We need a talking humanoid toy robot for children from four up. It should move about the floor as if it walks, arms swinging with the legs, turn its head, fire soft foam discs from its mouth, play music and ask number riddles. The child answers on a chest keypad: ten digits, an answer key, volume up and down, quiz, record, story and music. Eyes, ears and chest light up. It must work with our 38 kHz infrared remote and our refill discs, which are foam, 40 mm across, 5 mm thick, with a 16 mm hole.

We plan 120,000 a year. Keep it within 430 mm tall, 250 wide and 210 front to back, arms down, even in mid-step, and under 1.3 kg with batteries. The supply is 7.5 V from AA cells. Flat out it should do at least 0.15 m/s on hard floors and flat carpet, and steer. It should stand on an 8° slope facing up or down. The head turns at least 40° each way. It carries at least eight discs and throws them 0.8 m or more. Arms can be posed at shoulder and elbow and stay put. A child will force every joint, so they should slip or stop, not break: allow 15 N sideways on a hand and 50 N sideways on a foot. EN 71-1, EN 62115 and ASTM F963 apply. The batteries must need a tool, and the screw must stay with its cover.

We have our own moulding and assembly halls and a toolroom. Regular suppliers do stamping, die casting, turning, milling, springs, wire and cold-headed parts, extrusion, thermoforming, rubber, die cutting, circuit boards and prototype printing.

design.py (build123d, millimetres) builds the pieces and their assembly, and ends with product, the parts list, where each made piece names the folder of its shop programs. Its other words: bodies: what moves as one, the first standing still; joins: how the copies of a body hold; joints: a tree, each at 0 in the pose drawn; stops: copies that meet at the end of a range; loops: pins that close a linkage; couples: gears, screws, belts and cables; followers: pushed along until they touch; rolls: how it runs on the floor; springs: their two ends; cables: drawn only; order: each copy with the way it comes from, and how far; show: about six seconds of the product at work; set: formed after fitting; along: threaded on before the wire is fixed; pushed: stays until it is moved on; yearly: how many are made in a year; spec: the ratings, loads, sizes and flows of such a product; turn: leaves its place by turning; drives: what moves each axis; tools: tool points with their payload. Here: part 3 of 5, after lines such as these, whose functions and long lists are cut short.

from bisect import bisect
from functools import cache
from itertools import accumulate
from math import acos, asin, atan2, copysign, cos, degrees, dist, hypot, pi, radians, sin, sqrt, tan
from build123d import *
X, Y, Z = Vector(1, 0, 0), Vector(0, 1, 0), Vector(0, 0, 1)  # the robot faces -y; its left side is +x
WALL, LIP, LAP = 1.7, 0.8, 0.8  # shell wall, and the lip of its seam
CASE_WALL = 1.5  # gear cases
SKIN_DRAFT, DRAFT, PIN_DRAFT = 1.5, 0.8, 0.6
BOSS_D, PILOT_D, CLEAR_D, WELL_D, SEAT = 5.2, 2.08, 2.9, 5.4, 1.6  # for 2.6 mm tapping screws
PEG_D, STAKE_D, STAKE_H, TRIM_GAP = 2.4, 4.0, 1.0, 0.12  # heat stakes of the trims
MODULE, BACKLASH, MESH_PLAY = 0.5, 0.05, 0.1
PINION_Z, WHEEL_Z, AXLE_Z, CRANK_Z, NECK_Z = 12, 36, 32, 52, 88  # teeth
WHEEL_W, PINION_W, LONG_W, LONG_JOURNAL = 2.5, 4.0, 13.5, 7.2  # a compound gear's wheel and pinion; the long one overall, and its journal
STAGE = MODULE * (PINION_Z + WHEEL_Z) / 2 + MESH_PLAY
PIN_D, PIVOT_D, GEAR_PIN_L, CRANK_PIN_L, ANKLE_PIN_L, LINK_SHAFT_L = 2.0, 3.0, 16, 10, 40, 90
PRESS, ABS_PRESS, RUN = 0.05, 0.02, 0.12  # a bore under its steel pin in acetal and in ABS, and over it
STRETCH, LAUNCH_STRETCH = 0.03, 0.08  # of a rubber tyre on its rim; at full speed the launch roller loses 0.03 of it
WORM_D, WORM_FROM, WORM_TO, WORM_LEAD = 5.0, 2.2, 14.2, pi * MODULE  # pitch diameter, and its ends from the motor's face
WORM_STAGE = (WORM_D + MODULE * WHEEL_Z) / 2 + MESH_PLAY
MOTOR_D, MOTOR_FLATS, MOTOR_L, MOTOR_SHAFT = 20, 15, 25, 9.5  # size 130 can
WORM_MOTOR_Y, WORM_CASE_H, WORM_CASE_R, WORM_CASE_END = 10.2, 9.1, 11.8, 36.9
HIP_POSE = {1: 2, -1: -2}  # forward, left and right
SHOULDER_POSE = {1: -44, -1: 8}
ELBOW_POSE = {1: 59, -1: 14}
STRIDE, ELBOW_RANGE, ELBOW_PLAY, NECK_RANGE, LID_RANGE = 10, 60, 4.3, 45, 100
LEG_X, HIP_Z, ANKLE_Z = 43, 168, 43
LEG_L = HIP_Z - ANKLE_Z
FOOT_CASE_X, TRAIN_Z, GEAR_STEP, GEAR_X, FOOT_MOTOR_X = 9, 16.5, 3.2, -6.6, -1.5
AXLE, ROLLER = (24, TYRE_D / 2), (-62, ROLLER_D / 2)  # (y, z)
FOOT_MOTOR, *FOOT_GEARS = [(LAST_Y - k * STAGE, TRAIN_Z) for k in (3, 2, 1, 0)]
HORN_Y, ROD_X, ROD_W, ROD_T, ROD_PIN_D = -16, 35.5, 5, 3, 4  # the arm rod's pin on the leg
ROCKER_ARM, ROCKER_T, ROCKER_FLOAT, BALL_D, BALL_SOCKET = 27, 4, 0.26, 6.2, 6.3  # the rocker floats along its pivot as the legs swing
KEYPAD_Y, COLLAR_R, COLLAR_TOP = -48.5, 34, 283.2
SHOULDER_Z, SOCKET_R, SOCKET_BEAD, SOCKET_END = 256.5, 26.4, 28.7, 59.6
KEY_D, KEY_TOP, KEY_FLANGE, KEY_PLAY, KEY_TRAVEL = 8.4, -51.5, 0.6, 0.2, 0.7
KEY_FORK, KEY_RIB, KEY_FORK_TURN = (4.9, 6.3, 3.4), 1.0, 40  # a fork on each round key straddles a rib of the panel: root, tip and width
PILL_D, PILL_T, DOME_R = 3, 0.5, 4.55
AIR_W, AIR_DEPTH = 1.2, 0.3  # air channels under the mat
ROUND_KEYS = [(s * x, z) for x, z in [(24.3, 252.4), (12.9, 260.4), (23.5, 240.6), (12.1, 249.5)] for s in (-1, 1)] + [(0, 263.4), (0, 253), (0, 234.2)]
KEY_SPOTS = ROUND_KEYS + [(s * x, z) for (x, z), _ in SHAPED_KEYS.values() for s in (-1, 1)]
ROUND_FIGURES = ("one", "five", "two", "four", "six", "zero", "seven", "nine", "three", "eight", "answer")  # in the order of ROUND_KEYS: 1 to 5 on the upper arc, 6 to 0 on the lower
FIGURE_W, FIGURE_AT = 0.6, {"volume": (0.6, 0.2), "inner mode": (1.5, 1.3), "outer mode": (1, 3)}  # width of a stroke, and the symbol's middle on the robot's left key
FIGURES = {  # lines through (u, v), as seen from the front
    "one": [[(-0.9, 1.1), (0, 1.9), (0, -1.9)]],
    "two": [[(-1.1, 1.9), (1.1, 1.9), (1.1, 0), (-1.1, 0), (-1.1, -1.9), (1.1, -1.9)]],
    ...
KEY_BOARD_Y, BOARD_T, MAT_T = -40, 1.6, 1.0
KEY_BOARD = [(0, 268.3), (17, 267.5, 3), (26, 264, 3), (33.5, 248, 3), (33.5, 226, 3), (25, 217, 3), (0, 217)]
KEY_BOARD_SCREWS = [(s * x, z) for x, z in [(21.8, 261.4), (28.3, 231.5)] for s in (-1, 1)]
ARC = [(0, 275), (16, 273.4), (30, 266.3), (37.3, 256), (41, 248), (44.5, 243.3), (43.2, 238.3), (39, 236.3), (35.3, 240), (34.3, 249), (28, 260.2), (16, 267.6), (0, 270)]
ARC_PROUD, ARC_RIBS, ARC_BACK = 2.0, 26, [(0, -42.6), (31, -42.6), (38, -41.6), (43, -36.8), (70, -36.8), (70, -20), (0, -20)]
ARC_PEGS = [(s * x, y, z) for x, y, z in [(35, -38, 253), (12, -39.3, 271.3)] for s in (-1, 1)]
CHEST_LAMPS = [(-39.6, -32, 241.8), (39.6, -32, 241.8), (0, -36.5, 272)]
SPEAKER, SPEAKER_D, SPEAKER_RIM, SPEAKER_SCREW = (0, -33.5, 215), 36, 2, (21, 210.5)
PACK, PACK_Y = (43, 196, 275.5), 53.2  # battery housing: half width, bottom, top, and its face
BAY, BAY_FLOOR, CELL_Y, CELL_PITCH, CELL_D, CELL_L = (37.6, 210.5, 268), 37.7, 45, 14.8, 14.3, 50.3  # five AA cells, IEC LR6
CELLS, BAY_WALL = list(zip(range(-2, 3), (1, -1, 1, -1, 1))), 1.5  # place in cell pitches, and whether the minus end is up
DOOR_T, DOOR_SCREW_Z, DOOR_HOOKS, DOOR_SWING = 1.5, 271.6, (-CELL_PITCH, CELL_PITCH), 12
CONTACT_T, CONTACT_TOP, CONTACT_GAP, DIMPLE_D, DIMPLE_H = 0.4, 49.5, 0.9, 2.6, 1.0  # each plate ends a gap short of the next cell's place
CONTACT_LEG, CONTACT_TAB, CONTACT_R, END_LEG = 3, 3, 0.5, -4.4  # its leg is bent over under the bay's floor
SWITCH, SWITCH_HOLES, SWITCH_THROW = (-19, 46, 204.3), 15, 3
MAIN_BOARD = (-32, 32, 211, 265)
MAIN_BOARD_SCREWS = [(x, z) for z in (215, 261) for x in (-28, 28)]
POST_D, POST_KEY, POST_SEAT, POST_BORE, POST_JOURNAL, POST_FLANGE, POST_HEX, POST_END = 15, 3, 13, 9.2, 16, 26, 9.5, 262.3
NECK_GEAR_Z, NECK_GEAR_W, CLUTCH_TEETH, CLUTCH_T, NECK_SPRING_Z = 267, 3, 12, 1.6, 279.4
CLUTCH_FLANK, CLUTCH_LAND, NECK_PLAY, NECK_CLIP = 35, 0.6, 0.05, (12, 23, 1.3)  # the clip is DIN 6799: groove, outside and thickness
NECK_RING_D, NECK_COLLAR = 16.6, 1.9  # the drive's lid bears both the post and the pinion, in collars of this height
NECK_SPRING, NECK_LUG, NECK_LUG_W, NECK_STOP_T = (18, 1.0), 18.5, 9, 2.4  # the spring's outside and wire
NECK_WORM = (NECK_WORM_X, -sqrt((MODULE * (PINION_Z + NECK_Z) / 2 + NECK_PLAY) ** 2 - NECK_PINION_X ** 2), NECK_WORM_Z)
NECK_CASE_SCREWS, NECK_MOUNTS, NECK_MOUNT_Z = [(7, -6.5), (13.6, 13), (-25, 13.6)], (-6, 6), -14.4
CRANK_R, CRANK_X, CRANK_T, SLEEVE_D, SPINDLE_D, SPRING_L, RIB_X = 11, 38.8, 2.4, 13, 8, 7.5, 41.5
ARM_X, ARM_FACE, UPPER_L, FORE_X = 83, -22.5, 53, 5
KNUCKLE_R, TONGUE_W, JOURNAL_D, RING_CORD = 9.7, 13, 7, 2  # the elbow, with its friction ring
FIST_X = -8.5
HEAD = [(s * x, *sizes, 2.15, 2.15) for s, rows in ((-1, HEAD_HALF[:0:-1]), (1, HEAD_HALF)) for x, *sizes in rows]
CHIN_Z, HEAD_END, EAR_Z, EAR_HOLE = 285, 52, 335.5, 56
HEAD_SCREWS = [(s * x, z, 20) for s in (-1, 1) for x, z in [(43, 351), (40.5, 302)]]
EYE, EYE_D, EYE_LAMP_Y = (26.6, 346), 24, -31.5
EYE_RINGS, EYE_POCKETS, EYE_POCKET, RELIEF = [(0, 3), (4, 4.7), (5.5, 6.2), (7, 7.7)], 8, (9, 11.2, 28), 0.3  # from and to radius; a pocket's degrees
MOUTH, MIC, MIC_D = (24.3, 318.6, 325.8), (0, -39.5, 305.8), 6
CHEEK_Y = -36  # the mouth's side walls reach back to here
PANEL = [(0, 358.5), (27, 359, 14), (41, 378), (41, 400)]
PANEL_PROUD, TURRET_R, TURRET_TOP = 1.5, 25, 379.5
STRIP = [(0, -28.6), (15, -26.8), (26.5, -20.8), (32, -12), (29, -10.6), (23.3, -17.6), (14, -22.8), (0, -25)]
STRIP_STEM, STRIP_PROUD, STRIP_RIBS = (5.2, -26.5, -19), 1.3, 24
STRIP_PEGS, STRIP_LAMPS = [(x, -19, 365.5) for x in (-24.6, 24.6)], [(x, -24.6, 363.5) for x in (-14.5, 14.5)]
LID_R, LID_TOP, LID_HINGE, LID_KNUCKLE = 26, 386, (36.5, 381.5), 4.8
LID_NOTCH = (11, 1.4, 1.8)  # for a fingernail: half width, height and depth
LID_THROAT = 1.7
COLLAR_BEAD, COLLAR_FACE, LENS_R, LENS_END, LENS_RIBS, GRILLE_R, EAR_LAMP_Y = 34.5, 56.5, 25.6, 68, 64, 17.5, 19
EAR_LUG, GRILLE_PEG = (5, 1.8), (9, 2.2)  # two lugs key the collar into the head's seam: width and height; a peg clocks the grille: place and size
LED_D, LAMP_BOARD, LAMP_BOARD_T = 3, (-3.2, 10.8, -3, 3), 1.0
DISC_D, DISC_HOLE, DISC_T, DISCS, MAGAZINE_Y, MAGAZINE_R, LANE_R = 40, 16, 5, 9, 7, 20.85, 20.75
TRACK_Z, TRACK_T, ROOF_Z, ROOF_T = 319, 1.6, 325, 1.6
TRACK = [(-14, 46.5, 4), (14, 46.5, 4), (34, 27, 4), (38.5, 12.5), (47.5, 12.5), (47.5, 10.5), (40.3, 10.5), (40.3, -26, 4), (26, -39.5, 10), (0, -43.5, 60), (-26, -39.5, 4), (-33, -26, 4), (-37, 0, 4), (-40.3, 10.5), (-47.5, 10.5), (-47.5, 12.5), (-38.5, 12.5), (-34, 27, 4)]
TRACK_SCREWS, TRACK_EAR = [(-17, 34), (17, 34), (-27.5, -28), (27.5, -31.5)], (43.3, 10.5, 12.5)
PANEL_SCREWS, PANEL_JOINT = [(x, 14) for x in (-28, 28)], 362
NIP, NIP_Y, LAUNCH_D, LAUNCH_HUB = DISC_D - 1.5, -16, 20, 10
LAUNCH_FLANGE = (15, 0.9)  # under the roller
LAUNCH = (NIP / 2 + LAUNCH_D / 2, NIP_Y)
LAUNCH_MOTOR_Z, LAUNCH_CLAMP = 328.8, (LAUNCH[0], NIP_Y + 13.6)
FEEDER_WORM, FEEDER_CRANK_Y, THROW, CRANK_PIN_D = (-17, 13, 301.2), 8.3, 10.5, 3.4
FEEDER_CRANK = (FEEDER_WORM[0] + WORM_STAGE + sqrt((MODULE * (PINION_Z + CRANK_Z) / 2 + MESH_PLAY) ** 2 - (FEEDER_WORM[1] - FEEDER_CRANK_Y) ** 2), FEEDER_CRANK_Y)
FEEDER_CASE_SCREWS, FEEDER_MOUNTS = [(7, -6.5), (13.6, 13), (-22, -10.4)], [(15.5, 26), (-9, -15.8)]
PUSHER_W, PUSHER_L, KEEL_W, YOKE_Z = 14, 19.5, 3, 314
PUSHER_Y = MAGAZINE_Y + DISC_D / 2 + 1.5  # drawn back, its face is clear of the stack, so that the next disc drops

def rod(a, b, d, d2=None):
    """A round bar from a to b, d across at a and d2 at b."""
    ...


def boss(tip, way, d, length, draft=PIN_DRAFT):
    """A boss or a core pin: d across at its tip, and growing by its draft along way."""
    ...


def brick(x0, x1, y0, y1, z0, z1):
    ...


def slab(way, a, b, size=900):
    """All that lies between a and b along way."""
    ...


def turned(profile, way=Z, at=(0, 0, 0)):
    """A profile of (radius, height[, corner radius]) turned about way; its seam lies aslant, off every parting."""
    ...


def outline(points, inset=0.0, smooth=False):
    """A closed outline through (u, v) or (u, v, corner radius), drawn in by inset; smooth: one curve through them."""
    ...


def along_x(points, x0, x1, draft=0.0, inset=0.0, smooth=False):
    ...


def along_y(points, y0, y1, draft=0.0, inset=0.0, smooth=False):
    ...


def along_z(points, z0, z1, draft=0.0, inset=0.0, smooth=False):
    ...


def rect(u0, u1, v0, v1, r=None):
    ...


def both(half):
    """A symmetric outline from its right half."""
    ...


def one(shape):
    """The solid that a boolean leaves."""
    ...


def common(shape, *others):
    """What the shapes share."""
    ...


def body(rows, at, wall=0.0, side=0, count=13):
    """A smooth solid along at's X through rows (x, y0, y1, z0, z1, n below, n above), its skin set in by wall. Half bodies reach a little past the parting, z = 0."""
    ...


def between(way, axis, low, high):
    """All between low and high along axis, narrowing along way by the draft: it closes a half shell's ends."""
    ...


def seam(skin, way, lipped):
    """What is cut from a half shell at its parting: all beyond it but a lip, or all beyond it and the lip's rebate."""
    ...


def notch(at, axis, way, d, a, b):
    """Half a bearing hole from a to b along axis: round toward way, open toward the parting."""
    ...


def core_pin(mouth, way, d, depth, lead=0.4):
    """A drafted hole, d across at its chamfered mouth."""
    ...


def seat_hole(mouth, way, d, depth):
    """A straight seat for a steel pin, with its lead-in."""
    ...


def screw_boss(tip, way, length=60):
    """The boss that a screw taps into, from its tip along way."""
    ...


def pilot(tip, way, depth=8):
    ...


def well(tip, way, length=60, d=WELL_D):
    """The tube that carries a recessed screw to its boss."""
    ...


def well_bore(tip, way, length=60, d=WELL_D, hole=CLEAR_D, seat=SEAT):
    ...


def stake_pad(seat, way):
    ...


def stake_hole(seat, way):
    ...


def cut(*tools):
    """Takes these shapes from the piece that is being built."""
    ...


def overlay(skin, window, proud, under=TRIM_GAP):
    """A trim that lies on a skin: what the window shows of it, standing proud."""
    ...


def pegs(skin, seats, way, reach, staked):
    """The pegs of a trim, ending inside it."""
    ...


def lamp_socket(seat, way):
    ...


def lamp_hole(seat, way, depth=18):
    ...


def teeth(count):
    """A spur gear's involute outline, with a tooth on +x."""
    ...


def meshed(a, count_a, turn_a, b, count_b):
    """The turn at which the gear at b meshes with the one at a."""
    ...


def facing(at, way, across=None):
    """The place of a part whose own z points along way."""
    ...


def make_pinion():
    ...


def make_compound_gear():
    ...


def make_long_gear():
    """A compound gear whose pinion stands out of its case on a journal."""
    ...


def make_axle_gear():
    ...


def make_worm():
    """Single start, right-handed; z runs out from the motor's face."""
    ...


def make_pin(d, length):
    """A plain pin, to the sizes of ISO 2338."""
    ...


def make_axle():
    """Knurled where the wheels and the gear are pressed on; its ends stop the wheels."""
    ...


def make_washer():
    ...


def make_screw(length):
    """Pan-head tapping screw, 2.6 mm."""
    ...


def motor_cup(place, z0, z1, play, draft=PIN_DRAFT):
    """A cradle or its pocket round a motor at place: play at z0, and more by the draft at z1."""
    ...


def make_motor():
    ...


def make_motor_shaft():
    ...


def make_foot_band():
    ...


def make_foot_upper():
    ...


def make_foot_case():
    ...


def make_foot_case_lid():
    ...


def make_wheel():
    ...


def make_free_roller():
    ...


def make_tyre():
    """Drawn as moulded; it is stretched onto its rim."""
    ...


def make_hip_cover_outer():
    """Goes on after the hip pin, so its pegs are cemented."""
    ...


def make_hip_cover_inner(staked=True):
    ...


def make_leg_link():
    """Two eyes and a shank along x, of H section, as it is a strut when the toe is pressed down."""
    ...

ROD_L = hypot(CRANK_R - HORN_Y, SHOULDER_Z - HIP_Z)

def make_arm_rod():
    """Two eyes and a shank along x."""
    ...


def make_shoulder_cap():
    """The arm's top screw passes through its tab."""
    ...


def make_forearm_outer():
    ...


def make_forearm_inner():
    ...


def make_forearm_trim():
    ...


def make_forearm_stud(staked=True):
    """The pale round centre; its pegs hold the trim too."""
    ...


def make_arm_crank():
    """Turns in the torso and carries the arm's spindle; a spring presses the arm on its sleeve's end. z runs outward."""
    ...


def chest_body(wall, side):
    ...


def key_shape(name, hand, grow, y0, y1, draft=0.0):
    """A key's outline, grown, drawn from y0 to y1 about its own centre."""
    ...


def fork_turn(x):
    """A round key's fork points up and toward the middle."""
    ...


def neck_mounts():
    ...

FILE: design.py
def contact_flat(cells, leg, length):
    """A plate that spans so many cells, with a leg that ends this far from its top edge."""
    half, floor, a, b = cells * CELL_PITCH / 2 - CONTACT_GAP, BAY_FLOOR - CONTACT_TOP, leg - CONTACT_LEG / 2, leg + CONTACT_LEG / 2
    return [(-half, 0, 1), (-half, floor, 0.4), (a, floor), (a, -length, 0.8), (b, -length, 0.8), (b, floor), (half, floor, 0.4), (half, 0, 1)]


def dimples(cells):
    return [((k - (cells - 1) / 2) * CELL_PITCH, CELL_Y - CONTACT_TOP) for k in range(cells)]


LEG_BEND = CONTACT_TOP - BAY_FLOOR + BAY_WALL + 0.03 - CONTACT_R
CONTACT_BLANK_L = LEG_BEND + pi / 2 * (CONTACT_R + CONTACT_T / 2) + CONTACT_TAB


def contact(cells, leg, bent):
    """A dimple meets each cell's plus end or centres its spring. Bent over, the leg keeps the plate in its grooves."""
    t, r, top = CONTACT_T, CONTACT_R, DIMPLE_D / 2
    dimple = lambda x, y, z: turned([(0, z - 0.1), (top + DIMPLE_H + 0.1, z - 0.1), (top, z + DIMPLE_H), (0, z + DIMPLE_H)], Z, (x, y, 0))
    under, end = -LEG_BEND - r, t + r + CONTACT_TAB
    tab = [(1 - LEG_BEND, 0), (under - t, 0, r + t), (under - t, end), (under, end), (under, t, r), (1 - LEG_BEND, t)]
    with BuildPart() as part:
        add(along_z(contact_flat(cells, leg, CONTACT_BLANK_L), 0, t))
        add([dimple(x, y, t) for x, y in dimples(cells)])
        cut(*(dimple(x, y, 0) for x, y in dimples(cells)))
        if bent:
            cut(slab(Y, -30, -LEG_BEND))
            add(along_x(tab, leg - CONTACT_LEG / 2, leg + CONTACT_LEG / 2))
    return part.part


def make_bridge_contact(bent=True):
    return contact(2, 0, bent)


def make_end_contact(bent=True):
    return contact(1, END_LEG, bent)


def make_cell():
    r = CELL_D / 2
    with BuildPart() as part:
        add(turned([(0, 0), (r - 0.4, 0), (r, 0.5), (r, 48.6), (r - 0.4, 49.1), (2.55, 49.1), (2.55, CELL_L), (0, CELL_L)]))
    return part.part


def make_switch():
    """Slide switch with ears; z points out of the robot, and its plate's face is z = 0."""
    with BuildPart() as part:
        add([brick(-10, 10, -2.8, 2.8, -0.6, 0), brick(-4.8, 4.8, -2.8, 2.8, -5.5, 0), *(brick(x - 0.4, x + 0.4, -0.2, 0.2, -8, -5) for x in (-3, 0, 3))])
        cut(brick(-1.55 - SWITCH_THROW / 2, 1.55 + SWITCH_THROW / 2, -1.55, 1.55, -3, 1), *(rod((s * SWITCH_HOLES / 2, 0, -1), (s * SWITCH_HOLES / 2, 0, 1), CLEAR_D) for s in (-1, 1)))
    return part.part


def make_switch_slider():
    with BuildPart() as part:
        add(brick(-1.5, 1.5, -1.5, 1.5, -2.95, PACK_Y + DOOR_T - SWITCH[1]))
    return part.part


def make_speaker():
    """z is the way it speaks, and its rim's face is z = 0."""
    r = SPEAKER_D / 2
    with BuildPart() as part:
        add(turned([(0, -1.6), (r - 3, -0.6), (r - 3, 0), (r, 0), (r, -SPEAKER_RIM), (r - 3.5, -SPEAKER_RIM), (8, -3.2), (8, -5.5), (0, -5.5)]))
    return part.part


def arc_window():
    return along_y(both(ARC), -30, -56, 1.5, -0.35, smooth=True)


def behind_arc():
    """Blunts the arc's outer edge, where the chest falls away."""
    return along_z(both(ARC_BACK), 220, 290)

def make_chest_arc(staked=True):
    """Its cross ribs spread the light."""
    skin, centre = (lambda wall: chest_body(wall, 1)), 238
    ribs = [Pos(0, 0, centre) * along_y(rect(-0.35, 0.35, 28, 50), -30, -60, -DRAFT).rotate(Axis.Y, 168 * (k / (ARC_RIBS - 1) - 0.5)) for k in range(ARC_RIBS)]
    with BuildPart() as part:
        add(overlay(skin, arc_window().cut(behind_arc()), ARC_PROUD))
        cut(*common(Compound(ribs), along_y(both(ARC), -31, -57, 0, 1.45, smooth=True)).cut(skin(0.3 - ARC_PROUD)).solids())
        add(pegs(skin, ARC_PEGS, -Y, 0.8, staked))
    return part.part


def figure(name, u=0.0, v=0.0):
    """A figure or symbol about (u, v) in a key's crown, as a tool along y for each stroke."""
    tools = []
    for line in FIGURES[name]:
        for a, b in zip(line, line[1:]):
            a, b = Vector(u, v) + Vector(*a), Vector(u, v) + Vector(*b)
            end = (b - a).normalized() * FIGURE_W / 2
            side = Z.cross(end)
            tools.append(along_y([(p.X, p.Y) for p in (a - end - side, b + end - side, b + end + side, a - end + side)], KEY_TOP - 0.5, KEY_TOP + RELIEF))
    return tools


def key(name, symbol, hand=1):
    """Cored from behind, with a flange that stays behind the panel."""
    back = KEYPAD_Y + WALL + 1
    with BuildPart() as part:
        add(key_shape(name, hand, 0.03, back - 0.5, KEY_TOP + 0.5, 1))
        add(key_shape(name, hand, -0.05, KEY_TOP + 0.5, KEY_TOP, 45))
        add(key_shape(name, hand, KEY_FLANGE, back, back - 1))
        cut(key_shape(name, hand, -1.7, back + 0.2, KEY_TOP + 1.6, 1))
        cut(*figure(symbol, hand * FIGURE_AT[name][0], FIGURE_AT[name][1]))
    return part.part


def round_key(name):
    """The fork on its flange keeps it upright, and the rib across its core bears on the middle of the dome."""
    turn = fork_turn(ROUND_KEYS[ROUND_FIGURES.index(name)][0])
    back, r, (root, tip, wide) = -(KEYPAD_Y + WALL + 1), KEY_D / 2, KEY_FORK
    with BuildPart() as part:
        add(turned([(0, back), (r + KEY_FLANGE, back), (r + KEY_FLANGE, back + 1), (r + 0.02, back + 1), (r - 0.06, -KEY_TOP, 1.2), (0, -KEY_TOP)], -Y))
        add(along_y(rect(r - 1, tip, -wide / 2, wide / 2), -back, -back - 1))
        cut(key_shape("round", 1, -1.5, 0.2 - back, KEY_TOP + 1.5, 1).cut(along_y(rect(-0.5, 0.5, -r, r), 1 - back, KEY_TOP, -PIN_DRAFT)),
            brick(root, tip + 1, 1 - back, -back - 2, -KEY_RIB / 2 - 0.1, KEY_RIB / 2 + 0.1))
        cut(*(Rot(0, -turn, 0) * stroke for stroke in figure(name)))
    return part.part


def make_one_key():
    return round_key("one")


def make_two_key():
    return round_key("two")


def make_three_key():
    return round_key("three")


def make_four_key():
    return round_key("four")


def make_five_key():
    return round_key("five")


def make_six_key():
    return round_key("six")


def make_seven_key():
    return round_key("seven")


def make_eight_key():
    return round_key("eight")


def make_nine_key():
    return round_key("nine")


def make_zero_key():
    return round_key("zero")


def make_answer_key():
    return round_key("answer")


def make_volume_up_key():
    return key("volume", "plus")


def make_volume_down_key():
    return key("volume", "minus", -1)


def make_quiz_key():
    return key("inner mode", "question")


def make_record_key():
    return key("inner mode", "ring", -1)


def make_story_key():
    return key("outer mode", "book")


def make_music_key():
    return key("outer mode", "note", -1)


def dome_room():
    r, tip = PILL_D / 2, KEY_TRAVEL + PILL_T
    return [(0, tip), (r, tip), (r + 0.05, 2.3), (1.9, 2.3), (DOME_R - 0.45, 0.7), (DOME_R - 0.35, -0.2), (0, -0.2)]


def air_channels():
    """Each dome breathes into its nearest neighbour toward the middle key; none opens at the mat's edge, so that dust stays out."""
    spots = sorted(KEY_SPOTS, key=lambda spot: dist(spot, ROUND_KEYS[-1]))
    pairs = [(Vector(spot), Vector(min(spots[:k], key=lambda other: dist(spot, other)))) for k, spot in enumerate(spots) if k]
    sides = [Z.cross(b - a).normalized() * AIR_W / 2 for a, b in pairs]
    return [along_y([(p.X, p.Y) for p in (a - n, b - n, b + n, a + n)], KEY_BOARD_Y, KEY_BOARD_Y - AIR_DEPTH, 10) for (a, b), n in zip(pairs, sides)]


def make_contact_mat():
    """A dome under each key returns it, and snaps at 1 N; the carbon pill on its stem bridges the board's comb."""
    high = KEY_BOARD_Y - KEYPAD_Y - WALL - 1
    with BuildPart() as part:
        add(along_y(both(KEY_BOARD), KEY_BOARD_Y, KEY_BOARD_Y - MAT_T))
        add([turned([(0, 0.5), (DOME_R, 0.5), (DOME_R, MAT_T), (2.3, 2.65), (2.2, high), (0, high)], -Y, (x, KEY_BOARD_Y, z)) for x, z in KEY_SPOTS])
        cut(*(turned(dome_room(), -Y, (x, KEY_BOARD_Y, z)) for x, z in KEY_SPOTS), *(rod((x, KEY_BOARD_Y + 1, z), (x, KEY_BOARD_Y - 1.5, z), BOSS_D + 0.3) for x, z in KEY_BOARD_SCREWS))
        cut(*air_channels())
    return part.part


def make_pill():
    with BuildPart() as part:
        Cylinder(PILL_D / 2, PILL_T, align=(Align.CENTER, Align.CENTER, Align.MIN))
    return part.part


def pill_at(x, z):
    return facing((x, KEY_BOARD_Y - KEY_TRAVEL, z), -Y)


def bare_board(points, holes, thick=BOARD_T):
    with BuildPart() as part:
        add(along_z(points, 0, thick))
        cut(*(rod((u, v, -1), (u, v, 3), d) for u, v, d in holes))
    return part.part


def make_key_board():
    return bare_board(both(KEY_BOARD), [(x, z, CLEAR_D) for x, z in KEY_BOARD_SCREWS])


def main_board_holes():
    """For its screws, and for the bosses of the neck drive."""
    return [(x, z, CLEAR_D) for x, z in MAIN_BOARD_SCREWS] + [(x, z, BOSS_D + 1.3) for x, _, z in neck_mounts()]


def make_main_board():
    return bare_board(rect(*MAIN_BOARD, 2), main_board_holes())


def make_lamp_board():
    return bare_board(rect(*LAMP_BOARD, 1), [(s * 1.27, 0, 0.9) for s in (-1, 1)], LAMP_BOARD_T)


def make_led():
    with BuildPart() as part:
        add(turned([(0, 0), (1.9, 0), (1.9, 1), (LED_D / 2, 1), (LED_D / 2, 5.16, 1.45), (0, 5.16)]))
        add([rod((s * 1.27, 0, 0.5), (s * 1.27, 0, -4), 0.5) for s in (-1, 1)])
    return part.part


# ---------------------------------------------------------------- neck drive
def worm_case_outline(stages):
    r, far = WORM_CASE_R, -WORM_STAGE - STAGE * (stages - 1) - WORM_CASE_R
    return [(r, WORM_CASE_END, 2), (-r, WORM_CASE_END, 2), (-r, r), (far, r, 9), (far, -r, 9), (r, -r, 2)]


def worm_case(stages, screws, side, extras=(), holes=(), collar=0.0, draft=DRAFT):
    """Half of a worm gear case, parted on the motor's axis; origin where the worm meets its wheel. The last gear's pinion stands out of the lid (side 1)."""
    way, inside = Z * side, WORM_CASE_H - CASE_WALL
    plan, gears = worm_case_outline(stages), [(-WORM_STAGE - STAGE * k, 0, GEAR_STEP * k - WHEEL_W / 2) for k in range(stages)]
    with BuildPart() as part:
        add(along_z(plan, 0, WORM_CASE_H * side, draft))
        cut(along_z(plan, 0, inside * side, DRAFT, CASE_WALL))
        add(along_z(rect(-5, WORM_CASE_R - 1, WORM_MOTOR_Y - 1.4, WORM_MOTOR_Y - 0.1), 0, (inside + 0.5) * side, -PIN_DRAFT))  # the motor's nose lies in this wall
        add([screw_boss((x, y, 0), way, WORM_CASE_H) if draft < 0 or x < WORM_CASE_R and y < 0 < x else boss((x, y, WORM_CASE_H * side), -way, BOSS_D + 0.2, WORM_CASE_H) for x, y in screws] + list(extras))
        cut(notch((0, 0, 0), Y, way, 6.1, WORM_MOTOR_Y - 2, WORM_MOTOR_Y + 0.5), notch((0, 0, 0), Y, way, 10.4, WORM_CASE_END - 2, WORM_CASE_END + 0.1), *holes)
        for x, y, z in gears:
            last = (x, y, z) == gears[-1]
            face = z - 0.1 if side < 0 else z + WHEEL_W + 0.15 + PINION_W * (not last)
            add(boss((x, y, face), way, 9.8 if last and side > 0 else 4.4, inside + 0.5 - face * side))
            cut(boss((x, y, WORM_CASE_H + collar + 0.1), -Z, LONG_JOURNAL + RUN, 9) if last and side > 0 else seat_hole((x, y, face), way, PIN_D + (-ABS_PRESS if last else 0.05), GEAR_PIN_L / 2 - face * side))
        cut(*(pilot((x, y, 0), way, 7.5) if side > 0 else boss((x, y, -WORM_CASE_H - 0.1), Z, CLEAR_D, 10) for x, y in screws))
    return part.part


def make_neck_case():
    tab = along_z(rect(-10.5, 10.5, WORM_CASE_END - 2, WORM_CASE_END - 0.02), 0.5 - WORM_CASE_H, NECK_MOUNT_Z - 3, PIN_DRAFT)
    gusset = [(WORM_CASE_END - 14, 0.3 - WORM_CASE_H), (WORM_CASE_END - 1, 0.3 - WORM_CASE_H), (WORM_CASE_END - 1, NECK_MOUNT_Z - 2.5)]  # they keep the pinion in mesh while the clutch slips
    gussets = [common(along_x(gusset, x - 1, x + 1), along_z(rect(x - 0.7, x + 0.7, 0, WORM_CASE_END), 0.5 - WORM_CASE_H, NECK_MOUNT_Z - 3, PIN_DRAFT)) for x in (-9.6, 0, 9.6)]
    return worm_case(2, NECK_CASE_SCREWS, -1, [tab, *gussets], [notch((x, 0, NECK_MOUNT_Z), Y, Z, CLEAR_D, WORM_CASE_END - 3, WORM_CASE_END + 1) for x in NECK_MOUNTS])


POST_SPOT, NECK_PINION_SPOT = (-NECK_WORM[0], -NECK_WORM[1]), (-WORM_STAGE - STAGE, 0)


def make_neck_case_lid():
    """The post's end and the pinion's journal both run in it, which sets the distance of their centres. Its walls widen toward the plate that overhangs them."""
    top, under = WORM_CASE_H + NECK_COLLAR, WORM_CASE_H - CASE_WALL
    (x, y), r, edge = POST_SPOT, NECK_RING_D / 2 + 0.4, WORM_CASE_R - 1
    plate = along_z([(x - r, edge), (-edge, edge), (-edge, y + r), (x - r, y + r, r)], under, WORM_CASE_H, -DRAFT)
    collars = [boss((*spot, top), -Z, d, NECK_COLLAR + 0.5) for spot, d in ((POST_SPOT, NECK_RING_D), (NECK_PINION_SPOT, 9.8))]
    return worm_case(2, NECK_CASE_SCREWS, 1, [plate, *collars], [seat_hole((*POST_SPOT, top), -Z, POST_SEAT + RUN, top - under + 0.05)], NECK_COLLAR, -DRAFT)


def make_neck_post():
    """The head's hollow journal: two flanges grip the head's floor on a hexagon, a third keeps it in the torso, and a lug ends its turn. Its end runs in the drive's lid."""
    r, j, f, deck, floor = POST_D / 2, POST_JOURNAL / 2, POST_FLANGE / 2, COLLAR_TOP, CHIN_Z
    seat, shoulder = POST_SEAT / 2, NECK_GEAR_Z + NECK_GEAR_W + 0.1  # the gear turns between the clip and this shoulder
    flange = lambda low, high: [(j, low), (f, low + 0.25), (f, high - 0.25), (j, high)]
    with BuildPart() as part:
        add(turned([(0, POST_END), (seat - 0.4, POST_END), (seat, POST_END + 0.4), (seat, NECK_GEAR_Z - 1.35), (6, NECK_GEAR_Z - 1.35), (6, NECK_GEAR_Z), (seat, NECK_GEAR_Z), (seat, shoulder), (r, shoulder), (r, NECK_SPRING_Z),
                    *flange(NECK_SPRING_Z, deck - WALL - 0.2), *flange(deck, floor - 0.03), *flange(floor + WALL + 0.15, floor + WALL + 1.9), (0, floor + WALL + 1.9)]))
        add([along_z([(POST_HEX * cos(k * pi / 3), POST_HEX * sin(k * pi / 3)) for k in range(6)], floor - 0.5, floor + WALL + 0.6), along_y(rect(-NECK_LUG_W / 2, NECK_LUG_W / 2, NECK_SPRING_Z + 0.1, deck - WALL - 0.3), 10, NECK_LUG, PIN_DRAFT)])
        cut(*(brick(-POST_KEY / 2, POST_KEY / 2, s * (seat + 0.05), s * 9, shoulder - 1, NECK_SPRING_Z - 0.5) for s in (-1, 1)), boss((0, 0, POST_END - 0.2), Z, POST_BORE, 30))
    return part.part


def clutch_teeth(z):
    """Sloping face teeth that stand on z; they ride over each other when the head is forced."""
    land = CLUTCH_LAND / 2
    foot = land + 1 / tan(radians(CLUTCH_FLANK))
    return [along_x(both([(foot, z - 0.3), (foot, z), (land, z + 1)]), 8.2, 10.6).rotate(Axis.Z, 360 * k / CLUTCH_TEETH) for k in range(CLUTCH_TEETH)]


def make_neck_gear():
    with BuildPart() as part:
        extrude(teeth(NECK_Z), NECK_GEAR_W)
        add(clutch_teeth(NECK_GEAR_W))
        cut(seat_hole((0, 0, 0), Z, POST_SEAT + 0.1, 5), turned([(12, 1.8), (19.5, 1.8), (19.5, 4), (12, 4)]))
    return part.part


def make_clutch_ring():
    """Its two keys slide in the post's keyways, near the teeth's radius, so that their friction cannot lock it; z points down at the gear."""
    with BuildPart() as part:
        Cylinder(11, CLUTCH_T, align=(Align.CENTER, Align.CENTER, Align.MAX))
        add([tooth.rotate(Axis.Z, 180 / CLUTCH_TEETH) for tooth in clutch_teeth(0)])
        cut(rod((0, 0, -3), (0, 0, 3), POST_D + 0.2).cut(*(brick(0.1 - POST_KEY / 2, POST_KEY / 2 - 0.1, s * (POST_SEAT / 2 + 0.15), s * 9, -4, 4) for s in (-1, 1))))
    return part.part


def make_elbow_ring():
    """O-ring 7 x 2."""
    with BuildPart() as part:
        Torus((JOURNAL_D + RING_CORD) / 2, RING_CORD / 2)
    return part.part


# ---------------------------------------------------------------- head: side 1 is the front
@cache
def head_body(wall, side):
    return body(HEAD, Plane.XZ, wall, side, 15)


@cache
def head_skin(wall, side):
    way = -Y * side
    floor = along_x([(-80, CHIN_Z + wall + 1.1), (0, CHIN_Z + wall), (80, CHIN_Z + wall + 1.1), (80, 420), (-80, 420)], -90, 90)
    return common(head_body(wall, side), common(floor, between(way, X, wall - HEAD_END, HEAD_END - wall)))


def crown(side, inset=0.0):
    """The opening that the forehead panel fills."""
    return along_y(both(PANEL), 0, -60 * side, DRAFT, inset)


def head_openings(side):
    way, corner, (wide, high) = -Y * side, POST_HEX + 0.15, EAR_LUG
    socket = along_z([(corner + 0.1, 4), (corner, 0), (corner / 2, -corner * sin(pi / 3)), (-corner / 2, -corner * sin(pi / 3)), (-corner, 0), (-corner - 0.1, 4)], CHIN_Z - 0.1, CHIN_Z + 3)
    keyways = [brick(s * (HEAD_END - 3), s * (HEAD_END + 0.1), 4 * side, -(wide / 2 + 0.1) * side, EAR_Z - EAR_HOLE / 2 - high, EAR_Z + EAR_HOLE / 2 + high) for s in (-1, 1)]
    return [along_y(both(PANEL), 3 * side, -60 * side, DRAFT, -0.04), socket.rotate(Axis.Z, 90 - 90 * side), *keyways, *(notch((0, 0, EAR_Z), X * s, way, EAR_HOLE, HEAD_END - 3, HEAD_END + 0.1) for s in (-1, 1))]


def eye_window(s, grow=0.0):
    return rod((s * EYE[0], -20, EYE[1]), (s * EYE[0], -52, EYE[1]), EYE_D + 1.4 + 2 * grow, EYE_D - 0.8 + 2 * grow)


def make_head_front():
    way, (half, low, high) = -Y, MOUTH
    cheeks = [along_y(rect(s * (half - 0.3), s * (half + 1.2), TRACK_Z + 0.3, ROOF_Z - 0.3), CHEEK_Y, -50, -PIN_DRAFT) for s in (-1, 1)]
    with BuildPart() as part:
        add(head_skin(0, 1))
        cut(head_skin(WALL, 1).cut(*(screw_boss((x, -LAP, z), way) for x, z, _ in HEAD_SCREWS), boss(Vector(MIC) + Y * 3, way, MIC_D + 2.6, 15), *cheeks))
        cut(seam(lambda wall: head_skin(wall, 1), way, False))
        cut(*head_openings(1))
        cut(*(eye_window(s) for s in (-1, 1)), along_y(rect(-half, half, low, high, 0.5), CHEEK_Y + 1, -50, DRAFT, -0.15), *(pilot((x, -LAP, z), way, depth) for x, z, depth in HEAD_SCREWS),
            seat_hole(Vector(MIC) + Y * 3, way, MIC_D + 0.1, 3), rod(Vector(MIC) + Y, Vector(MIC) - Y * 8, 2.2, 2))
    return part.part


def track_mounts():
    return [(s * TRACK_EAR[0], TRACK_EAR[2], ROOF_Z) for s in (-1, 1)]


def make_head_rear():
    with BuildPart() as part:
        add(head_skin(0, -1))
        cut(head_skin(WALL, -1).cut(*(well((x, -LAP, z), Y) for x, z, _ in HEAD_SCREWS), *(screw_boss(tip, Y) for tip in track_mounts())))
        cut(seam(lambda wall: head_skin(wall, -1), Y, True))
        cut(*head_openings(-1))
        cut(*(well_bore((x, -LAP, z), Y) for x, z, _ in HEAD_SCREWS), *(pilot(tip, Y, 20) for tip in track_mounts()))
    return part.part


def eye_relief():
    """Pupil, rings and the pockets round the rim, as tools along y."""
    at, (inner, outer, span) = (EYE[0], 0, EYE[1]), EYE_POCKET
    ring = lambda a, b: turned(rect(a, b, 34, 52), -Y, at)
    spread = (outer + 2) * tan(radians(span / 2))
    wedges = [Pos(at) * Rot(0, 360 * (k + 0.5) / EYE_POCKETS, 0) * along_y([(0, 0), (outer + 2, -spread), (outer + 2, spread)], -30, -55) for k in range(EYE_POCKETS)]
    return [*(ring(a, b) for a, b in EYE_RINGS), *(common(ring(inner, outer), wedge) for wedge in wedges)]


@cache
def eye_lens():
    """Goes in from inside, up to its flange; the socket on its back holds the lamp."""
    skin, seat = (lambda wall: head_body(wall, 1)), (EYE[0], EYE_LAMP_Y, EYE[1])
    with BuildPart() as part:
        add(common(skin(-0.2), eye_window(1, -0.08)))
        add(common(skin(WALL + 0.1), eye_window(1, 1.3)))
        cut(skin(WALL + 1.3).cut(lamp_socket(seat, -Y)))
        cut(lamp_hole(seat, -Y, 4.4))
        cut(*Compound(eye_relief()).cut(skin(RELIEF - 0.2)).solids())
    return part.part


def make_left_eye():
    return eye_lens()


def make_right_eye():
    return mirror(eye_lens(), Plane.YZ)


def panel_skin(wall):
    return head_body(wall - PANEL_PROUD, 0)


def turret(wall):
    return rod((0, MAGAZINE_Y, 355), (0, MAGAZINE_Y, TURRET_TOP - wall), 2 * (TURRET_R + 1.2 - wall), 2 * (TURRET_R - wall))


def panel_window(inset=0.15):
    return one(crown(1, inset).fuse(crown(-1, inset)))


def make_forehead_panel():
    """With the magazine's turret and the lid's hinge."""
    (hy, hz), k = LID_HINGE, LID_KNUCKLE
    crown = along_x([(hy - 3.6, 350), (hy + 3.6, 350), (hy + 2.7, hz + 2.6, 2.5), (hy - 2.7, hz + 2.6, 2.5)], -20, 20)
    lugs = [common(along_z(rect(s * (k + 0.2), s * (k + 3), hy - 5, hy + 5), hz + 3, 356, -PIN_DRAFT), crown) for s in (-1, 1)]
    inside = [*(screw_boss((x, y, PANEL_JOINT), Z) for x, y in PANEL_SCREWS), *(stake_pad(seat, Z) for seat in STRIP_PEGS), *(lamp_socket(seat, Z) for seat in STRIP_LAMPS)]
    with BuildPart() as part:
        add(panel_skin(0))
        add([turret(0), *lugs, along_z(rect(-k - 1, k + 1, hy - 3.2, hy - 1.72), hz - 3.2, 356, -PIN_DRAFT)])  # the wall between the lugs stops the lid
        add(panel_window(), mode=Mode.INTERSECT)
        cut(one(panel_skin(2.4).fuse(turret(WALL))).cut(*inside))
        cut(rod((0, MAGAZINE_Y, TURRET_TOP - 4), (0, MAGAZINE_Y, TURRET_TOP + 1), 2 * MAGAZINE_R), *(pilot((x, y, PANEL_JOINT), Z, 9) for x, y in PANEL_SCREWS),
            *(stake_hole(seat, Z) for seat in STRIP_PEGS), *(lamp_hole(seat, Z) for seat in STRIP_LAMPS), rod((-9, hy, hz), (9, hy, hz), PIN_D - ABS_PRESS))
    return part.part


def strip_window():
    half, front, back = STRIP_STEM
    return one(along_z(both(STRIP), 360, 390, 1.5, -0.35, smooth=True).fuse(along_z(rect(-half, half, front, back), 361, 389, 1.5, -0.35)))


def make_forehead_strip(staked=True):
    """Its cross ribs spread the light."""
    ribs = [Pos(0, MAGAZINE_Y, 0) * along_z(rect(-0.35, 0.35, -45, -20), 360, 390).rotate(Axis.Z, 108 * (k / (STRIP_RIBS - 1) - 0.5)) for k in range(STRIP_RIBS)]
    with BuildPart() as part:
        add(overlay(panel_skin, strip_window(), STRIP_PROUD + TRIM_GAP))
        cut(*common(Compound(ribs), along_z(both(STRIP), 361, 389, 0, 0.6, smooth=True)).cut(panel_skin(RELIEF - STRIP_PROUD - TRIM_GAP)).solids())
        add(pegs(panel_skin, STRIP_PEGS, Z, 0.7, staked))
    return part.part


def lid_notch():
    half, high, deep = LID_NOTCH
    front = along_y(both([(half + 3, TURRET_TOP - high * 0.6), (half - 5, TURRET_TOP + high, 15)]), MAGAZINE_Y - 15, MAGAZINE_Y - LID_R - 1)
    return front.cut(rod((0, MAGAZINE_Y, TURRET_TOP - 2), (0, MAGAZINE_Y, LID_TOP), 2 * (LID_R - deep)))


def make_lid():
    (hy, hz), rim, crest = LID_HINGE, TURRET_TOP, LID_TOP
    tilt = radians(LID_RANGE - 90)
    tail = [(hy + u * cos(tilt) - v * sin(tilt), hz + u * sin(tilt) + v * cos(tilt)) for u, v in ((0, -1.5), (5, -1.5), (5, 0.5))]
    dome = lambda wall: turned([(0, rim - wall), (LID_R - wall * 2, rim - wall), (LID_R - wall * 2, rim + 2.4 - wall, 1.6 - wall * 0.7), (13, crest - wall, 55), (0, crest - wall)], Z, (0, MAGAZINE_Y, 0))
    with BuildPart() as part:
        add(dome(0))
        cut(dome(1.5), lid_notch())
        add(common(along_x([(hy - 5.5, rim + 0.2), (hy - 2.2, rim + 0.2), (hy - 0.3, hz - 2.2), *tail[1:], (hy + 1, hz + 2.4, 2), (hy - 5.5, hz + 1.4)], -9, 9),
                   along_z(rect(-LID_KNUCKLE, LID_KNUCKLE, hy - 9, hy + 9), rim - 1, crest, DRAFT)))
        cut(rod((-9, hy, hz), (9, hy, hz), PIN_D + RUN))
        cut(brick(-9, 9, hy - LID_THROAT / 2, hy + LID_THROAT / 2, hz - 3, hz))  # forced past its stop, it snaps off the pin, and is pressed back on
    return part.part


def make_ear_collar():
    """Its groove is trapped between the head's shells, and its lugs lie in their seam; z runs outward, from the head's middle."""
    end, root, face = HEAD_END, EAR_HOLE / 2 - 0.2, COLLAR_FACE
    flange = end - WALL - 0.55
    with BuildPart() as part:
        add(turned([(0, face), (LENS_R - 3.3, face), (LENS_R - 3.3, face + 1.5), (LENS_R - 2.1, face + 1.5), (LENS_R - 2.05, face), (COLLAR_BEAD, face, 2.6), (COLLAR_BEAD, end + 0.35, 1), (root, end + 0.1),
                    (root, flange), (root + 2, flange), (root + 2, flange - 1.2), (root - 1.6, flange - 1.2), (root - 1.8, face - 1.6), (0, face - 1.6)]))
        add([brick(-EAR_LUG[0] / 2, EAR_LUG[0] / 2, s * (root - 0.5), s * (root + EAR_LUG[1]), flange - 0.5, end + 1) for s in (-1, 1)])
        cut(rod((0, 0, 50), (0, 0, 60), CLEAR_D), rod((GRILLE_PEG[0], 0, 50), (GRILLE_PEG[0], 0, 60), GRILLE_PEG[1] + 0.2), *(lamp_hole((s * EAR_LAMP_Y, 0, face - 1.6), Z, 3) for s in (-1, 1)))
    return part.part


def make_ear_lens():
    r, end = LENS_R, LENS_END
    with BuildPart() as part:
        add(turned([(r - 1.7, COLLAR_FACE), (r, COLLAR_FACE), (r - 0.5, end - 0.8, 2), (GRILLE_R + 0.1, end), (GRILLE_R + 0.1, end - 2), (GRILLE_R - 1.2, end - 2), (GRILLE_R - 1.2, end - 3.1),
                    (GRILLE_R + 1.4, end - 3.1), (GRILLE_R + 1.6, end - 2), (r - 2.2, end - 2.5)]))
        groove = Solid.make_loft([Pos(0, 0, z) * outline([(at, 0), (at + 2, -1.9), (at + 2, 1.9)]) for z, at in ((COLLAR_FACE - 0.1, r - 0.5), (end + 0.1, r - 1.05))], ruled=True)
        cut(*(common(groove, slab(Y, -1.1, 1.1)).rotate(Axis.Z, 360 * (k + 0.5) / LENS_RIBS) for k in range(LENS_RIBS)))
    return part.part


def make_ear_grille():
    """Its screw draws the lens onto the collar."""
    end = LENS_END
    with BuildPart() as part:
        add([rod((0, 0, end - 2), (0, 0, end - 0.4), 2 * GRILLE_R - 0.1), screw_boss((0, 0, COLLAR_FACE), Z, end - 1.5 - COLLAR_FACE),
             boss((GRILLE_PEG[0], 0, COLLAR_FACE - 1.5), Z, GRILLE_PEG[1], end - COLLAR_FACE)])
        for y in (-11.2, -7.8, -4.4, 4.4, 7.8, 11.2):
            half = sqrt((GRILLE_R - 2.6) ** 2 - (abs(y) + 0.8) ** 2)
            cut(along_z(rect(-half, half, y - 0.8, y + 0.8, 0.75), end - 3, end))
        cut(along_z(rect(-14, 14, -0.8, 0.8, 0.75), end - 0.9, end), pilot((0, 0, COLLAR_FACE), Z, 8.5))
    return part.part


def make_microphone():
    with BuildPart() as part:
        Cylinder(MIC_D / 2, 2.7, align=(Align.CENTER, Align.CENTER, Align.MAX))
    return part.part


# ---------------------------------------------------------------- disc launcher
def track_ears(z):
    """Half of each ear by which the launcher is screwed into the head."""
    x, y0, y1 = TRACK_EAR
    return [along_z(rect(s * (x - 4), s * (x + 4), y0, y1), ROOF_Z, z, -PIN_DRAFT if z < ROOF_Z else PIN_DRAFT) for s in (-1, 1)]


def ear_holes(way):
    return [notch((x, 0, z), Y, way, CLEAR_D, y - 3, y + 1) for x, y, z in track_mounts()]


def feeder_mounts():
    return [(FEEDER_WORM[0] - x, FEEDER_WORM[1] - y, FEEDER_WORM[2] + WORM_CASE_H) for x, y in FEEDER_MOUNTS]


def bumper_outline():
    x = -NIP / 2
    return [(x, NIP_Y - 5, 5), (x, NIP_Y + 5, 5), (x - 3.5, NIP_Y + 9), (x - 6.5, NIP_Y + 9, 0.6), (x - 6.5, NIP_Y - 9, 0.6), (x - 3.5, NIP_Y - 9)]


def make_track():
    r, floor, half = LANE_R, TRACK_Z - TRACK_T, PUSHER_W / 2 + 0.25
    lane = lambda out, z0, z1, draft: one(along_z(rect(-r - out, r + out, -38.5 + out * 2 - 9 * (not out), MAGAZINE_Y), z0, z1, draft).fuse(
        rod((0, MAGAZINE_Y, z0), (0, MAGAZINE_Y, z1), 2 * (r + out) - 0.1, 2 * (r + out - (z1 - z0) * tan(radians(draft))) - 0.1), along_z(rect(-half - out, half + out, MAGAZINE_Y, 49 - out * 2.5), z0, z1, draft)))
    pocket = [point[:2] for point in bumper_outline()]
    with BuildPart() as part:
        add(along_z(TRACK, floor, TRACK_Z))
        add([lane(1.4, TRACK_Z - 0.5, ROOF_Z, DRAFT), along_z(rect(-NIP / 2 - 8, -r - 0.5, NIP_Y - 10.6, NIP_Y + 10.6), TRACK_Z - 0.5, ROOF_Z, DRAFT), *track_ears(TRACK_Z - 0.5), *(screw_boss((x, y, ROOF_Z), -Z, 6.5) for x, y in TRACK_SCREWS)])
        cut(lane(0, TRACK_Z, ROOF_Z + 1, -DRAFT), along_z(pocket, TRACK_Z, ROOF_Z + 1, -PIN_DRAFT, -0.03), boss((*LAUNCH, TRACK_Z), Z, LAUNCH_D + 1.6, 7), *ear_holes(-Z))
        add([screw_boss(tip, Z, floor + 0.5 - tip[2]) for tip in feeder_mounts()])
        cut(*(pilot(tip, Z, 7.5) for tip in feeder_mounts()), *(boss((x, y, floor - 0.1), Z, CLEAR_D, 9) for x, y in TRACK_SCREWS),
            brick(-KEEL_W / 2 - 0.2, KEEL_W / 2 + 0.2, 0, 60, floor - 1, TRACK_Z + 1), rod((*LAUNCH, floor - 1), (*LAUNCH, TRACK_Z + 1), 4))
    return part.part


LAUNCH_MOTOR_AT = facing((*LAUNCH, LAUNCH_MOTOR_Z), -Z, Y)


def make_magazine():
    """The track's roof, with the tube, the launch motor's cradle and the posts of the forehead panel."""
    top, centre, clamp = ROOF_Z + ROOF_T, (0, MAGAZINE_Y), (*LAUNCH_CLAMP, LAUNCH_MOTOR_Z + MOTOR_L)
    length = TURRET_TOP - WALL - 0.3 - ROOF_Z
    with BuildPart() as part:
        add(along_z(TRACK, ROOF_Z, top))
        add([boss((*centre, ROOF_Z + length), -Z, 2 * MAGAZINE_R + 3.6, length - 1, DRAFT), motor_cup(LAUNCH_MOTOR_AT, -10, LAUNCH_MOTOR_Z - top + 0.5, 1.8), screw_boss(clamp, -Z, clamp[2] - top + 0.5),
             *track_ears(ROOF_Z + 4.5), *(screw_boss((x, y, ROOF_Z + 8), -Z, 7) for x, y in TRACK_SCREWS), *(well((x, y, PANEL_JOINT), -Z, PANEL_JOINT - top + 0.5) for x, y in PANEL_SCREWS)])
        cut(boss((*centre, ROOF_Z - 0.1), Z, 2 * LANE_R, length + 1, DRAFT), motor_cup(LAUNCH_MOTOR_AT, 0, -11, 0.05), boss((*LAUNCH, LAUNCH_MOTOR_Z - 2), Z, 6.1, 3),
            boss((*LAUNCH, LAUNCH_MOTOR_Z - 1.9), -Z, 13, 3), pilot(clamp, -Z), core_pin((*LAUNCH_CLAMP, ROOF_Z), Z, 2.8, clamp[2] - ROOF_Z - 9.5), *ear_holes(Z),
            *(pilot((x, y, ROOF_Z), Z, 7) for x, y in TRACK_SCREWS), *(well_bore((x, y, PANEL_JOINT), -Z) for x, y in PANEL_SCREWS))
    return part.part


def make_launch_hub():
    """z runs out along the motor's shaft, from the top of the roller."""
    r, rim, seat = LAUNCH_HUB / 2, LAUNCH_FLANGE[0] / 2, DISC_T - LAUNCH_FLANGE[1]
    with BuildPart() as part:
        add(turned([(0, -1.5), (2.3, -1.5), (2.4, 1.8), (r - 1.4, 1.8), (r - 1.3, 0), (r - 0.35, 0), (r - 0.04, 0.5), (r, seat), (rim, seat), (rim, DISC_T), (r - 1.3, DISC_T), (r - 1.4, 3.2), (2.4, 3.2), (2.3, DISC_T), (0, DISC_T)]))
        cut(seat_hole((0, 0, -1.5), Z, PIN_D - PRESS, 8))
    return part.part

def make_launch_roller():
    """Drawn as moulded; stretched onto its hub, it grows to its full size and stands on the flange."""
    bore, wide = LAUNCH_HUB / 2 * (1 - LAUNCH_STRETCH), DISC_T - LAUNCH_FLANGE[1]
    r = round(sqrt((LAUNCH_D ** 2 - LAUNCH_HUB ** 2) / 4 + bore ** 2) + 0.15, 1)
    with BuildPart() as part:
        add(turned([(bore, 0), (r, 0, 0.5), (r, wide, 0.5), (bore - 0.05, wide)]))
    return part.part


def make_bumper():
    with BuildPart() as part:
        add(along_z(bumper_outline(), 0, ROOF_Z - TRACK_Z))
    return part.part


def make_disc():
    with BuildPart() as part:
        Cylinder(DISC_D / 2, DISC_T, align=(Align.CENTER, Align.CENTER, Align.MIN))
        Hole(DISC_HOLE / 2)
    return part.part


def make_feed_slide():
    """The pusher rides on the track; its keel reaches through the floor to the yoke that the crank's pin works in."""
    (cx, cy), front, half = FEEDER_CRANK, PUSHER_Y, PUSHER_W / 2
    slot, top, reach = cy + THROW, TRACK_Z + DISC_T - 0.3, THROW + CRANK_PIN_D / 2 + 0.4
    with BuildPart() as part:
        add(along_z(rect(-half, half, front, front + PUSHER_L, 1), TRACK_Z + 0.05, top, DRAFT))
        cut(along_z(rect(-half, half, front, front + PUSHER_L, 1), TRACK_Z, top - 1.5, DRAFT, 1.5))
        add([along_z(rect(-KEEL_W / 2, KEEL_W / 2, slot + 3, front + 1), YOKE_Z, TRACK_Z - 0.1, DRAFT), along_z(rect(-KEEL_W / 2, KEEL_W / 2, front + 0.1, front + PUSHER_L - 0.5), top - 1, YOKE_Z, PIN_DRAFT),
             along_z(rect(cx - reach - 2.4, cx + reach + 2.4, slot - 4.6, slot + 4.6, 3), YOKE_Z, TRACK_Z - TRACK_T - 0.2)])
        cut(along_z(rect(cx - reach, cx + reach, slot - CRANK_PIN_D / 2 - 0.1, slot + CRANK_PIN_D / 2 + 0.1, 1.5), YOKE_Z - 1, TRACK_Z))
    return part.part


def make_crank_gear():
    with BuildPart() as part:
        extrude(teeth(CRANK_Z), 3)
        add(boss((THROW, 0, 6), -Z, CRANK_PIN_D, 3.5))
        cut(seat_hole((0, 0, 0), Z, PIN_D + RUN, 4))
    return part.part


def make_feeder_case():
    return worm_case(1, FEEDER_CASE_SCREWS, -1)


CRANK_SPOT = (FEEDER_WORM[0] - FEEDER_CRANK[0], FEEDER_WORM[1] - FEEDER_CRANK[1])


def feeder_ears(z0, z1, grow=0.0):
    """The lid's arms: for the crank's pin, and the two that it hangs by."""
    (cx, cy), (ax, ay), (bx, by) = CRANK_SPOT, *FEEDER_MOUNTS
    return [along_z(points, z0, z1, 0, -grow) for points in (rect(cx - 4, -21, cy - 4.5, cy + 4.5, 3), rect(9, ax + 3.5, ay - 4, ay + 4, 2), rect(bx - 4, bx + 4, by - 3.5, -9, 2))]


def make_feeder_case_lid():
    top = WORM_CASE_H
    return worm_case(1, FEEDER_CASE_SCREWS, 1, [*feeder_ears(top - CASE_WALL, top), boss((*CRANK_SPOT, 2), Z, 5.2, top - 2.5)],
                     [*(rod((x, y, top - 2), (x, y, top + 1), CLEAR_D) for x, y in FEEDER_MOUNTS), seat_hole((*CRANK_SPOT, top), -Z, PIN_D - ABS_PRESS, 8)])


SIDES = {1: "left", -1: "right"}
HERE = Location()


def about(s):
    """Turns a piece that both sides share to the right side."""
    return Rot(0, 0, 90 - 90 * s)


def leg_at(s):
    return Pos(s * LEG_X, 0, HIP_Z) * Rot(-HIP_POSE[s], 0, 0)


def spot(place, *point):
    return (place * Pos(*point)).position


def foot_at(s):
    return Pos(spot(leg_at(s), 0, 0, -LEG_L) - Z * ANKLE_Z)


def horn(s):
    return spot(leg_at(s), s * (ROD_X + ROD_T / 2 - LEG_X), HORN_Y, 0)


def crank_way(s):
    """From the shoulder axis to the crank's pin, where the rod reaches it."""
    dy, dz = horn(s).Y, horn(s).Z - SHOULDER_Z
    turn = atan2(dz, dy) + acos((dy * dy + dz * dz + CRANK_R ** 2 - ROD_L ** 2) / (2 * CRANK_R * hypot(dy, dz)))
    return Vector(0, cos(turn), sin(turn))


def crank_pin(s):
    return Vector(horn(s).X, 0, SHOULDER_Z) + crank_way(s) * CRANK_R


def arm_at(s):
    return Pos(s * ARM_X, 0, SHOULDER_Z) * Rot(-SHOULDER_POSE[s], 0, 0)


def forearm_at(s):
    return arm_at(s) * Pos(s * FORE_X, 0, -UPPER_L) * Rot(-ELBOW_POSE[s], 0, 0)


def fist_at(s):
    return forearm_at(s) * Pos(s * FIST_X, 0, 0)


def crosswise(x, yz, turn=0.0):
    return facing((x, *yz), X, Y) * Rot(0, 0, turn)


def in_well(tip, way):
    return facing(Vector(tip) + way * SEAT, way)


def spring_seat(k, up):
    """On the plate at the minus end of the cell k pitches from the middle."""
    return Vector(k * CELL_PITCH, CELL_Y, BAY[2] - CONTACT_T if up > 0 else BAY[1] + CONTACT_T)


def worm_at(case, wheel_turn):
    """The motor's place in its case, and the worm's, turned to mesh with its wheel."""
    motor = case * facing((0, WORM_MOTOR_Y, 0), -Y, X)
    groove = WORM_MOTOR_Y - MODULE * WHEEL_Z / 2 * radians(wheel_turn % (360 / WHEEL_Z))
    return motor, motor * Rot(0, 0, 180 - 360 * groove / WORM_LEAD)


FOOT_TURNS = [0.0]
for a, b, count in zip([FOOT_MOTOR, *FOOT_GEARS], [*FOOT_GEARS, AXLE], (WHEEL_Z, WHEEL_Z, WHEEL_Z, AXLE_Z)):
    FOOT_TURNS.append(meshed(a, PINION_Z, FOOT_TURNS[-1], b, count))
NECK_CASE_AT, FEEDER_CASE_AT = Pos(NECK_WORM), Pos(FEEDER_WORM) * Rot(0, 0, 180)
NECK_AXES = [(NECK_WORM[0] - WORM_STAGE - STAGE * k, NECK_WORM[1]) for k in (0, 1)]
NECK_PINION_TURN = meshed((0, 0), NECK_Z, 0, NECK_AXES[1], PINION_Z)
NECK_WHEEL_TURN = meshed(NECK_AXES[1], WHEEL_Z, NECK_PINION_TURN, NECK_AXES[0], PINION_Z)
FEEDER_AXIS = (FEEDER_WORM[0] + WORM_STAGE, FEEDER_WORM[1])
FEEDER_TURN = meshed(FEEDER_CRANK, CRANK_Z, 90, FEEDER_AXIS, PINION_Z)
NECK_MOTOR_AT, NECK_WORM_AT = worm_at(NECK_CASE_AT, NECK_WHEEL_TURN)
FEEDER_MOTOR_AT, FEEDER_WORM_AT = worm_at(FEEDER_CASE_AT, FEEDER_TURN - 180)
CRANK_GEAR_Z = FEEDER_WORM[2] + WORM_CASE_H + 0.3
ROCKER_TILT = asin((horn(1).Z - HIP_Z) / ROCKER_ARM)
SPINDLE_END = CRANK_X - SPRING_L
CLUTCH_Z = NECK_GEAR_Z + NECK_GEAR_W + 1
NECK_SPRING_L = NECK_SPRING_Z - CLUTCH_Z - CLUTCH_T
ROLLER_AT = facing((*LAUNCH, TRACK_Z + DISC_T + 0.5), -Z)
SWITCH_AT = facing(SWITCH, Y, X)
LAMPS = [*(facing(seat, -Y, -Z if seat[0] else X) for seat in CHEST_LAMPS), *(facing((s * EYE[0], EYE_LAMP_Y, EYE[1]), -Y, -X * s) for s in SIDES), *(facing(seat, Z, X * copysign(1, -seat[0])) for seat in STRIP_LAMPS),
         *(facing((s * (COLLAR_FACE - 1.6), y, EAR_Z), X * s, Z) for s in SIDES for y in (-EAR_LAMP_Y, EAR_LAMP_Y))]

if __name__ == "__main__":
    screw_6, screw_8, screw_14, screw_16 = (make_screw(length) for length in (6, 8, 14, 16))
    motor, motor_shaft, compound_gear, long_gear, worm, gear_pin = make_motor(), make_motor_shaft(), make_compound_gear(), make_long_gear(), make_worm(), make_pin(PIN_D, GEAR_PIN_L)
    foot_band, foot_upper, foot_case_half, foot_case_lid = make_foot_band(), make_foot_upper(), make_foot_case(), make_foot_case_lid()
    pinion, axle_gear, axle, wheel, tyre, free_roller = make_pinion(), make_axle_gear(), make_axle(), make_wheel(), make_tyre(), make_free_roller()
    hip_cover_outer, hip_cover_inner, leg_link, arm_rod = make_hip_cover_outer(), make_hip_cover_inner(), make_leg_link(), make_arm_rod()
    shoulder_cap, forearm_outer, forearm_inner, forearm_trim, forearm_stud = make_shoulder_cap(), make_forearm_outer(), make_forearm_inner(), make_forearm_trim(), make_forearm_stud()
    arm_crank, washer, elbow_ring, cell, disc = make_arm_crank(), make_washer(), make_elbow_ring(), make_cell(), make_disc()
    ear_collar, ear_lens, ear_grille, led, lamp_board = make_ear_collar(), make_ear_lens(), make_ear_grille(), make_led(), make_lamp_board()
